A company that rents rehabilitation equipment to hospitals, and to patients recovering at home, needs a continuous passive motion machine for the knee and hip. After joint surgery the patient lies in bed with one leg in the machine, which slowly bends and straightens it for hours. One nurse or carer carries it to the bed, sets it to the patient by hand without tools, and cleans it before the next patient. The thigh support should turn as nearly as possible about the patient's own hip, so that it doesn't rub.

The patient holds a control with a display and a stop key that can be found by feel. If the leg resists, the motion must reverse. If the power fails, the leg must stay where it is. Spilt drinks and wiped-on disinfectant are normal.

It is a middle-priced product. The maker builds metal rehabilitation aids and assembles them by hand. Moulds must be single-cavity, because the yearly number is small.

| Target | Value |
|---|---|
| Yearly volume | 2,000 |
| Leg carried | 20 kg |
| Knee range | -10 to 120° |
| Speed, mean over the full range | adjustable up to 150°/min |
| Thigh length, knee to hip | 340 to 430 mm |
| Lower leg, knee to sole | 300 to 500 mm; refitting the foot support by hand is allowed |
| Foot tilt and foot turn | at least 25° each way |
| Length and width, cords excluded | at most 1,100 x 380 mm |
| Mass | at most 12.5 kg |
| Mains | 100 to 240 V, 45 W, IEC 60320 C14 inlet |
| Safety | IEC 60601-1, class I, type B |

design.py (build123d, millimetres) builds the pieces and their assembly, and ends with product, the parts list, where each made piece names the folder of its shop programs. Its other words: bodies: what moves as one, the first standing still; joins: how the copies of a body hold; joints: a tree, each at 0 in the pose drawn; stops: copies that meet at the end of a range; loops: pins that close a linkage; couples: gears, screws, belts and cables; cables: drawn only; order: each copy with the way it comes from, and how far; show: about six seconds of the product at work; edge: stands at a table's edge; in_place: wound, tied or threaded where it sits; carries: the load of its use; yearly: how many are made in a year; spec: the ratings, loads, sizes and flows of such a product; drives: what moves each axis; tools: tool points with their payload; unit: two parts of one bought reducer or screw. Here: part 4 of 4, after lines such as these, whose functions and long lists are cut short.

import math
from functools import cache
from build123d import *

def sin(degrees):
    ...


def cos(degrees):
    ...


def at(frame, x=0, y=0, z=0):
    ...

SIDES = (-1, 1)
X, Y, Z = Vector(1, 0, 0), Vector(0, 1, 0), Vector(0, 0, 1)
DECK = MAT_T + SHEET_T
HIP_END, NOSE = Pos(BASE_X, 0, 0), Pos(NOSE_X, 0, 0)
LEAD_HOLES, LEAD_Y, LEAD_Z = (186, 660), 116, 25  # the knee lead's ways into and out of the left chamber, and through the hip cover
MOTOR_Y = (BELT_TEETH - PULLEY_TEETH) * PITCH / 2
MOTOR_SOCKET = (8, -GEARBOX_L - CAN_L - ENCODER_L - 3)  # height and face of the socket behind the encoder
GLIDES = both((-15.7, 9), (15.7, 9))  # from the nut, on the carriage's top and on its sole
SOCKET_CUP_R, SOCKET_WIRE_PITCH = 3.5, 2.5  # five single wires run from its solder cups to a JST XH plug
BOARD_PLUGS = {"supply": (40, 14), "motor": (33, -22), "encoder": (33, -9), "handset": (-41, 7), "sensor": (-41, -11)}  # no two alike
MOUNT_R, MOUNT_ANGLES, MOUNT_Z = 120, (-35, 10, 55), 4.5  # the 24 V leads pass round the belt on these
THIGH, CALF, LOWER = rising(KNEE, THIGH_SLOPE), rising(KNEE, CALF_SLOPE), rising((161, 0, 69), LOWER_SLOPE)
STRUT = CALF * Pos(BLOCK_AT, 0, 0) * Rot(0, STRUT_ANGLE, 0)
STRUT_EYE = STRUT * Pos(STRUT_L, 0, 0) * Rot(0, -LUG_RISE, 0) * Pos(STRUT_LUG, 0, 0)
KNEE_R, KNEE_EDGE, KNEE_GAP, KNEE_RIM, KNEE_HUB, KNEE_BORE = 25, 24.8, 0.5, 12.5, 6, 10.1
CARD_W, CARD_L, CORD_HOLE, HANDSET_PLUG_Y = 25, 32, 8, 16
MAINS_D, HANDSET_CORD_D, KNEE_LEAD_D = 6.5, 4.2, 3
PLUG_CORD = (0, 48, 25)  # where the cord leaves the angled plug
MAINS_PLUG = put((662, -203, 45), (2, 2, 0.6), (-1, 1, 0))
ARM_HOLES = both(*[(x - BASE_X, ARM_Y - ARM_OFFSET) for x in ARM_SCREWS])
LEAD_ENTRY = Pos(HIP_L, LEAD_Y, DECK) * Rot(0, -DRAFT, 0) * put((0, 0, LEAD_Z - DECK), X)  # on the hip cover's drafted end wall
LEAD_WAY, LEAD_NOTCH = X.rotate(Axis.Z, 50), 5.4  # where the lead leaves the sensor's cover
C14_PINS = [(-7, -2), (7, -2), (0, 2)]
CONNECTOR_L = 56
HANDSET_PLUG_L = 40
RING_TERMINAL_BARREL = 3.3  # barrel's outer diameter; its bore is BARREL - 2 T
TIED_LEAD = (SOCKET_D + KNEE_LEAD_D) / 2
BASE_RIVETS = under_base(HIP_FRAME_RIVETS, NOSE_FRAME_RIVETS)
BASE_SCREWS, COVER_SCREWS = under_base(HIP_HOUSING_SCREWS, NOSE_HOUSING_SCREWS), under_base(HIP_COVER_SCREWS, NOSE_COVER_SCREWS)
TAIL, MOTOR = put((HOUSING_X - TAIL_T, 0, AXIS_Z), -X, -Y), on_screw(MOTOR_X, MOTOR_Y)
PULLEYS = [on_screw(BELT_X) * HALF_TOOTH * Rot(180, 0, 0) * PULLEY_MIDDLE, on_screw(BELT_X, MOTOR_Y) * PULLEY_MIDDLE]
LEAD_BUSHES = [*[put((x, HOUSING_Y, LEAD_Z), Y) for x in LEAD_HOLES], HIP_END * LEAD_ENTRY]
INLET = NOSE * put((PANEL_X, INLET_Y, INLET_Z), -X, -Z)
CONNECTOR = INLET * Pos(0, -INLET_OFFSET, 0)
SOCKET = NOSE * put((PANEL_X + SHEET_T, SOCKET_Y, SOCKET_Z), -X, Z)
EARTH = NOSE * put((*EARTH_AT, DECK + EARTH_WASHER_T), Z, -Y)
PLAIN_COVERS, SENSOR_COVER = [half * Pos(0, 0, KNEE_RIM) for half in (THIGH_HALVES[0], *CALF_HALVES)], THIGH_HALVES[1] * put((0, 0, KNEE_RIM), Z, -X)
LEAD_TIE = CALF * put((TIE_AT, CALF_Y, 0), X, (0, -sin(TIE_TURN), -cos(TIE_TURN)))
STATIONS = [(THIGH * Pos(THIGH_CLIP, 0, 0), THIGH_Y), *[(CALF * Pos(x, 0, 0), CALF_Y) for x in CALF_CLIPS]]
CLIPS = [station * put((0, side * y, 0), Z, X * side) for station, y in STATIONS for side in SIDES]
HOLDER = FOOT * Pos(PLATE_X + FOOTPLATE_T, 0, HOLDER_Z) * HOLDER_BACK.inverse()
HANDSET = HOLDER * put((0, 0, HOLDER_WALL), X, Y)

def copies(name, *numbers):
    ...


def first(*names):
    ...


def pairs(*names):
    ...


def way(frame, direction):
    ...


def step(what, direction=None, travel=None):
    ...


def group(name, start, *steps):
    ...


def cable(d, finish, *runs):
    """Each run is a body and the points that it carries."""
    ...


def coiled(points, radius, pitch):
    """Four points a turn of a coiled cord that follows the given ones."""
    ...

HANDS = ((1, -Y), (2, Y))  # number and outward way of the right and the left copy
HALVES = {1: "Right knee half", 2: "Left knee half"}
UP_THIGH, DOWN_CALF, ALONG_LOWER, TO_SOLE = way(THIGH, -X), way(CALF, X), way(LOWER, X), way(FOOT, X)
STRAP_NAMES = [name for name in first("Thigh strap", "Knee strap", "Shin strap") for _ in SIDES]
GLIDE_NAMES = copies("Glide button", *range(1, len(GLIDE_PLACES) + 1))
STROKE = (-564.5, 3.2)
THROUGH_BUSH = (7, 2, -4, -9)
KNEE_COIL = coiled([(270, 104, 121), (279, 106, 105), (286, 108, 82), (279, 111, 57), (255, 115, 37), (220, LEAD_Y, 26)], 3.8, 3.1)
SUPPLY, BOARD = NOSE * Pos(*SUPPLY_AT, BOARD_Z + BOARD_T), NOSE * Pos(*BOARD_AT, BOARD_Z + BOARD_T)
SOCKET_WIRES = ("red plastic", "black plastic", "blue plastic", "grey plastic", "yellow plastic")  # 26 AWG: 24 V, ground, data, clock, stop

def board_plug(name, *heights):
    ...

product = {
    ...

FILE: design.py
    # Rails: mains 100 to 240 V, with a 1 A slow fuse and a pole of the switch in each lead; 24 V, 1.9 A from the power supply; 5 V and 3.3 V, 0.05 A, from regulators on each board.
    # Gearmotor, 24 V, 1 A: relay and H-bridge on the motor board, limited to 1.65 A, with a shunt in the motor's own lead. The screw locks itself; there is no brake.
    # Motor encoder, 3.3 V: two inputs of the motor board, by its four-core lead. The processor stops if the knee's angle doesn't follow the count.
    # Knee sensor, 3.3 V: analogue input and window comparator of the motor board, by the three-core knee lead through the housing's left chamber.
    # Handset: 24 V, ground, data, clock and stop by the coiled cord and the socket's five wires. The stop key, a broken stop or 24 V core or a knee outside
    # -15 to 126 degrees pulls the stop core down; that opens the relay and shuts the bridge's gates, and a latch holds it so until the start key is pressed.
    # A broken ground, data or clock core silences the bus, and the processor stops.
    "cables": [
        cable(MAINS_D, "black rubber",
              ("base", [at(CONNECTOR, z=CONNECTOR_L), at(CONNECTOR, z=CONNECTOR_L + 8), (548, -94, 42), (520, -128, 89)]),
              ("calf frame", [(490, -150, 146), (492, -144, 200), (535, -70, 245)]),
              ("calf slides", [(596, 40, 246), (634, 98, 244), (672, 104, 240)]),
              ("footplate", [(676, 62, 252), (668, 20, 266), (677, -45, 276), (699, -85, 256), (730, -97, 200), (766, -70, 118), (778, -10, 87), (744, 70, 80), (709, 104, 100),
                             (700, 108, 180), (690, 95, 250), (667, 60, 280), (664, 10, 297), (669, -55, 291), (686, -97, 236), (713, -104, 185), (757, -80, 138), (774, 10, 107),
                             (744, 95, 118), (716, 106, 200), (690, 62, 286), (676, -20, 302), (693, -70, 286), (728, -90, 238), (764, -85, 176), (786, -72, 140),
                             (772, -94, 134), (754, -106, 159), (730, -120, 178), (695, -150, 166), (676, -172, 133)]),
              ("calf slides", [at(MAINS_PLUG, 0, PLUG_CORD[1] + 8, PLUG_CORD[2])]), ("mains plug", [at(MAINS_PLUG, 0, PLUG_CORD[1] - 4, PLUG_CORD[2])])),
        cable(HANDSET_CORD_D, "#e2e2de plastic",
              ("footplate", [at(HANDSET, 0, HANDSET_PLUG_Y), at(HANDSET, 0, 0), at(HANDSET, 0, -30), (747, 0, 183), (748, -25, 140)]),
              ("base", [*coiled([(744, -66, 110), (741, -115, 98), (740, -165, 74), (738, -180, 39), (729, -185, -17), (717, -185, -77), (703, -185, -135)], 8, 8.5),
                        (698, -178, -150), (692, -172, -132), (696, -170, -33), (699, -166, 50), (719, -110, 90), (735, -30, 95), (727, 40, 66), (660, 58, 60),
                        (590, 56, 42), (562, 72, 30), at(SOCKET, z=HANDSET_PLUG_L + 14), at(SOCKET, z=HANDSET_PLUG_L)])),
        cable(KNEE_LEAD_D, "black rubber",
              ("thigh frame", [at(SENSOR_COVER, *LEAD_WAY * reach + Z * LEAD_NOTCH / 2) for reach in (11, KNEE_R, KNEE_R + 8)]),
              ("calf frame", [(258, 139, 103), (266, 130, 110), (259, 118, 117), (247, 104, 120), *[at(LEAD_TIE, TIED_LEAD, 0, along) for along in (-4, 0, 3)], *KNEE_COIL[:12]]),
              ("lower frames", KNEE_COIL[12:88]),
              ("base", [*KNEE_COIL[88:], *[at(LEAD_BUSHES[2], z=out) for out in THROUGH_BUSH], (LEAD_HOLES[0], LEAD_Y - 14, LEAD_Z),
                        *[at(LEAD_BUSHES[0], z=out) for out in (40, *THROUGH_BUSH)], (LEAD_HOLES[0] + 14, 25, LEAD_Z), (LEAD_HOLES[0] + 30, 25, LEAD_Z),
                        (LEAD_HOLES[1] - 30, 25, LEAD_Z), (LEAD_HOLES[1] - 14, 25, LEAD_Z), *[at(LEAD_BUSHES[1], z=out) for out in THROUGH_BUSH[::-1]],
                        (668, 68, 32), *board_plug("sensor", 9, 6)])),
        *[cable(2.2, colour, ("base", [at(INLET, side * 4, 14, -32), at(INLET, side * 4, 14, -38), at(SUPPLY, -44, side * 3 - 6, 22), at(SUPPLY, -34.5, side * 3, 15),
                                       at(SUPPLY, -34.5, side * 3, 10)])) for side, colour in zip(SIDES, ("brown plastic", "blue plastic"))],
        cable(2.2, "#8fb82a plastic", ("base", [at(CONNECTOR, *C14_PINS[2], -32), at(CONNECTOR, *C14_PINS[2], -36), at(EARTH, 33, 0, 14),
                                       *[at(EARTH, x, 0, RING_TERMINAL_BARREL / 2) for x in (24, 11)]])),
        *[cable(1.8, colour, ("base", [at(SUPPLY, 34.5, side * 2, 10), at(SUPPLY, 34.5, side * 2, 15), at(SUPPLY, 48, side * 2, 18),
                                       *[at(NOSE, MOUNT_R * cos(angle), MOUNT_R * sin(angle), DECK + MOUNT_Z + side) for angle in (-50, *MOUNT_ANGLES[:2])],
                                       at(NOSE, 110, MOTOR_Y, DECK + 2 + side), at(NOSE, MOUNT_R * cos(MOUNT_ANGLES[2]), MOUNT_R * sin(MOUNT_ANGLES[2]), DECK + MOUNT_Z + side),
                                       at(BOARD, 127, 28, side - 2), at(BOARD, 66, 14, 15 + side),
                                       *[point + Y * 2 * side for point in board_plug("supply", 16, 11)]])) for side, colour in zip(SIDES, ("black plastic", "red plastic"))],
        *[cable(1.8, colour, ("base", [*[point + Y * side for point in board_plug("motor", 7, 12)],
                                       *[at(MOTOR, side - 5, MOTOR_SOCKET[0], MOTOR_SOCKET[1] - out) for out in (6, 0)]])) for side, colour in zip(SIDES, ("blue plastic", "yellow plastic"))],
        cable(2.8, "grey plastic", ("base", [*board_plug("encoder", 6, 10), *[at(MOTOR, 4, MOTOR_SOCKET[0], MOTOR_SOCKET[1] - out) for out in (5, 0)]])),
        *[cable(1.3, colour, ("base", [*[at(SOCKET * Rot(0, 0, pin * 360 / len(SOCKET_WIRES)), SOCKET_CUP_R, z=-back) for back in (12, 16)],
                                       *[at(BOARD * Pos(*BOARD_PLUGS["handset"]), x, pin * SOCKET_WIRE_PITCH, z) for x, z in ((-6, 15), (-1, 12), (0, 10), (0, 7))]]))
          for pin, colour in enumerate(SOCKET_WIRES, -2)],
    ],
    "order": [
        group("blade", "Blade-1", step("Blade bush-1", Y, 10)),
        group("nut", "Lead nut-1", step("Nut cushion-1", -X, 10), step("Nut cushion-2", X, 10)),
        group("carriage", "Carriage-1", step(GLIDE_NAMES[:len(GLIDES)], -Z, 10), step(GLIDE_NAMES[len(GLIDES):], Z, 10), step("@nut", Z, 40), step("@blade", Z, 20),
              step(pairs("Blade pin"), Y, 40), step("Lead screw-1", -X, 200)),
        group("tail", "Tail block-1", step("Tail bush-1", X, 12), step("End buffer-1", X, 10)),
        group("end plate", "End plate-1", step("End buffer-2", -X, 10)),
        group("motor", "Motor plate-1", step(pairs("Tension nut"), -X, 10), step(first("Gearmotor", "Motor shaft"), -X, 30), step(copies("Motor screw", 1, 2, 3, 4), X, 25)),
        group("drive", "Bearing plate-1", step("Bearing cup-2", -X, 15), step("@motor", -X, 25), step(pairs("Tension screw"), X, 25)),
        group("spine", "Housing-1", step(pairs("Slot lip"), X, 740), step(pairs("Lead bush"), Y, 15), step("@carriage", X, 750), step("@tail", -X, 20),
              step(copies("Tail screw", 1, 2, 3, 4), -X, 25), step("@end plate", X, 45), step("Bearing cup-1", X, 40),
              step(first("Bearing inner ring", "Bearing outer ring"), X, 40), step("Circlip-1", X, 30), step("@drive", X, 150),
              step(copies("Plate screw", 1, 2, 3, 4), X, 40), step(pairs("Pulley"), X, 30),
              *[step(f"Set screw-{n}", way(place, X), 12) for n, place in enumerate(PULLEYS, 1)], {"put": ["Belt-1"], "in_place": "wound"}),
        group("tray", "Tray-1", step([*copies("Standoff", *range(1, 9)), "Earth stud-1"], -Z, 15), step(first("Motor pad", "Insulating sheet"), Z, 15),
              step(["Earth washer-1", *copies("Cable mount", 1, 2, 3)], Z, 15),
              step(first("Earth terminal", "Terminal sleeve"), Z, 15), step("Earth nut-1", Z, 15), step(first("Power supply", "Motor board"), Z, 40),
              step(copies("Board screw", *range(1, 9)), Z, 35), step("Mains inlet-1", -X, 40), step("Handset socket-1", X, 15), step("Socket nut-1", -X, 15)),
        step("Base frame-1"), step(pairs("Frame plug"), -X, 15), step("@tray", -Z, 50), step("Hip plate-1", -Z, 10),
        step(copies("Base rivet", *range(1, len(BASE_RIVETS) + 1)), -Z, 12), step("@spine", Z, 60),
        step(copies("Base screw", *range(1, len(BASE_SCREWS) + 1)), -Z, 15), step(["Slot gasket-1", *pairs("Arm seat")], Z, 50),
        step(pairs("Fork arm"), Z, 50), step(copies("Arm screw", *range(1, len(ARM_HOLES) + 1)), -Z, 20),
        step(first("Nose cover", "Hip cover"), Z, 80), step("Lead bush-3", way(LEAD_ENTRY, Z), 15), step(copies("Cover screw", *range(1, len(COVER_SCREWS) + 1)), -Z, 15),
        step(["Hip mat-1", *pairs("Nose mat")], -Z, 10),

        group("thigh weldment", "Cross bow-1", step(pairs("Thigh rail"), -UP_THIGH, 40), *[step(f"Pivot boss-{n}", out, 15) for n, out in HANDS]),
        group("strut", "Strut-1", step(pairs("Strut lug"), way(STRUT_EYE, X), 15)),
        *[entry for n, out in HANDS for entry in (
            group(f"calf weldment {n}", f"Calf rail-{n}", step(f"Calf lug-{n}", way(CALF, -Z), 10)),
            group(f"lower weldment {n}", f"Lower tube-{n}", step(f"Riser-{n}", ALONG_LOWER, 20), step(f"Pivot barrel-{n}", out, 30), step(f"Pivot boss-{n + 2}", out, 15)),
            group(f"hip leg {n}", f"Hip leg-{n}", step(f"Leg plug-{n}", ALONG_LOWER, 15), step(f"Hip bush-{n}", -out, 20)),
            group(f"lower frame {n}", f"@lower weldment {n}", step(f"Thigh clamp-{n}", -ALONG_LOWER, 40), step(f"@hip leg {n}", -ALONG_LOWER, 170),
                  step(f"Thigh stop pin-{n}", way(LOWER, -Z), 12), step(f"Thigh knob-{n}", out, 15)),
            group(f"link {n}", f"Link-{n}", step(copies("Pivot bush", n, n + 2), -out, 10)),
            group(f"slide {n}", f"Calf slide-{n}", step(f"Ankle block-{n}", DOWN_CALF, 35), step(f"Ankle pin-{n}", out, 12)))],
        group("thigh", "@thigh weldment", step(pairs("Rail plug"), UP_THIGH, 15), step(first(*HALVES.values()), -UP_THIGH, 30), step(pairs("Frame rivet"), way(THIGH, -Z), 12)),
        group("leg", "@strut", step(pairs("Calf block"), way(STRUT, -X), 30), step(copies("Frame rivet", 5, 6), way(STRUT, -Z), 12),
              *[entry for n, out in HANDS for entry in (
                  step(f"@calf weldment {n}", -DOWN_CALF, 55), step(f"Pivot bush-{n + 4}", out, 10),
                  step(f"Pinch nut-{n}", -out, 10), step(f"Calf knob-{n}", out, 30),
                  step(f"{HALVES[n]}-2", -DOWN_CALF, 30), step(f"Frame rivet-{n + 2}", way(CALF, -Z), 12), step(f"Knee washer-{n}", out, 15))],
              step("@thigh", UP_THIGH, 70),
              *[entry for n, out in HANDS for entry in (
                  step(f"Knee shim-{n}", out, 15), step(f"Knee bush-{n}", out, 25), step(f"Knee shim-{n + 2}", -out, 15), step(f"Knee circlip-{n}", -out, 15),
                  step(first("Knee damper", "Damper shaft") if n == 1 else first("Knee sensor", "Sensor shaft"), out, 40),
                  *[{"put": ["Cable tie-1"], "in_place": "tied"}] * (n == 2),
                  step(f"Knee cover-{n + 1}", -out, 15), step(copies("Knee screw", 2 * n + 1, 2 * n + 2), -out, 20),
                  step("Knee cover-1" if n == 1 else "Sensor cover-1", out, 15), step(pairs("Knee screw" if n == 1 else "Long knee screw"), out, 25),
                  step(f"@lower frame {n}", out, 40), step(f"Pivot cap-{n + 4}", -out, 10), step(f"Pivot screw-{n + 4}", -out, 15),
                  step(f"@link {n}", out, 25), step(copies("Pivot cap", n, n + 2), out, 10), step(copies("Pivot screw", n, n + 2), out, 15),
                  step(f"Hip saddle-{n}", out, 10))]),
        step("@leg", Z, 100), step("Strut pin-1", -Y, 20), step("Circlip-2", Y, 10), {"put": ["Lead tie-1"], "in_place": "tied"},
        *[entry for n, out in HANDS for entry in (step(f"Hip sleeve-{n}", -out, 25), step(f"Hip screw-{n}", out, 25))],

        *[step(f"Clip-{n}", way(place, Z), 25) for n, place in enumerate(CLIPS, 1)],
        group("thigh support", "Thigh shell-1", step("Thigh support-1", way(THIGH, Z), 60)), group("calf support", "Calf shell-1", step("Calf support-1", way(CALF, Z), 60)),
        step("@thigh support", way(THIGH, Z), 100), step("@calf support", way(CALF, Z), 100),
        *[{"put": [strap], "in_place": "threaded"} for strap in STRAP_NAMES[::2]],
        *[entry for n, (place, (station, _)) in enumerate(zip(CLIPS, [station for station in STATIONS for _ in SIDES]), 1) for entry in (
            step(f"Strap rod-{n}", way(station, -X), 36), step(f"Clip lever-{n}", way(place, Z), 20), step(f"Clip pin-{n}", way(station, -X), 48))],

        group("footplate", "Footplate-1", step(first("Swivel pin", "Lock nut"), -TO_SOLE, 20), step("Holder-1", TO_SOLE, 10), step(pairs("Holder rivet"), TO_SOLE, 50),
              step("Foot pad-1", -TO_SOLE, 15), step(pairs("Swivel washer"), TO_SOLE, 15)),
        group("foot", "Ankle bow-1",
              *[entry for n, out in HANDS for entry in (step(f"Ear nut-{n}", -out, 10), step(f"Tilt pin-{n}", out, 10), step(f"Ankle disc-{n}", out, 15),
                                                        step(f"Friction washer-{n}", out, 10))],
              step("@footplate", -TO_SOLE, 150), step("Swivel shim-1", TO_SOLE, 10), step("Swivel clip-1", Y, 25), step("Wing screw-1", TO_SOLE, 20),
              *[entry for n, out in HANDS for entry in (step(f"@slide {n}", out, 10), step(f"Ankle knob-{n}", out, 65))]),
        step("@foot", DOWN_CALF, 170), step(pairs("Calf stop pin"), way(CALF, -Z), 12),
        group("handset board", "Handset board-1", step("Card reader-1", way(HANDSET, -Z), 10), step("Display-1", way(HANDSET, Z), 10)),
        group("handset", "Front shell-1", step("Window-1", way(HANDSET, Z), 10),
              *[step(what, way(HANDSET, -Z), 35) for what in ("Keypad-1", "@handset board", "Cord bush-1", "Back shell-1", copies("Handset screw", 1, 2, 3, 4))],
              step("Chip card-1", way(HANDSET, Y), 40)),
        step("@handset", way(HOLDER, Z), 90), step(first("Handset plug", "Mains connector"), -X, 25), step(first("Mains plug", "Plug pins"), -Y, 30),
    ],
    "show": [{"move": {"carriage": -350, "thigh length": 0}, "seconds": 2}, {"move": {"carriage": STROKE[0], "thigh length": 0}, "seconds": 1.2}, {"move": {"carriage": -75, "thigh length": 0}, "seconds": 2},
             {"move": {"carriage": -75, "thigh length": 40, "calf length": -40, "foot tilt": 20, "foot turn": 15}, "seconds": 0.8},
             {"move": {"carriage": 0, "thigh length": 0, "calf length": 0, "foot tilt": 0, "foot turn": 0}, "seconds": 1}],
    "carries": [{"on": ["Thigh support-1"], "newtons": 110}, {"on": ["Calf support-1"], "newtons": 70}, {"on": ["Foot pad-1"], "newtons": 20}],
    "edge": [0, -1, 162],
    "spec": {"size": [970, None, None], "grams": 10400, "volts": 230, "watts": 45,
             "work": [{"drive": "carriage", "by": "motor", "out": "knee", "travel": 130, "rated": 450}]},
}
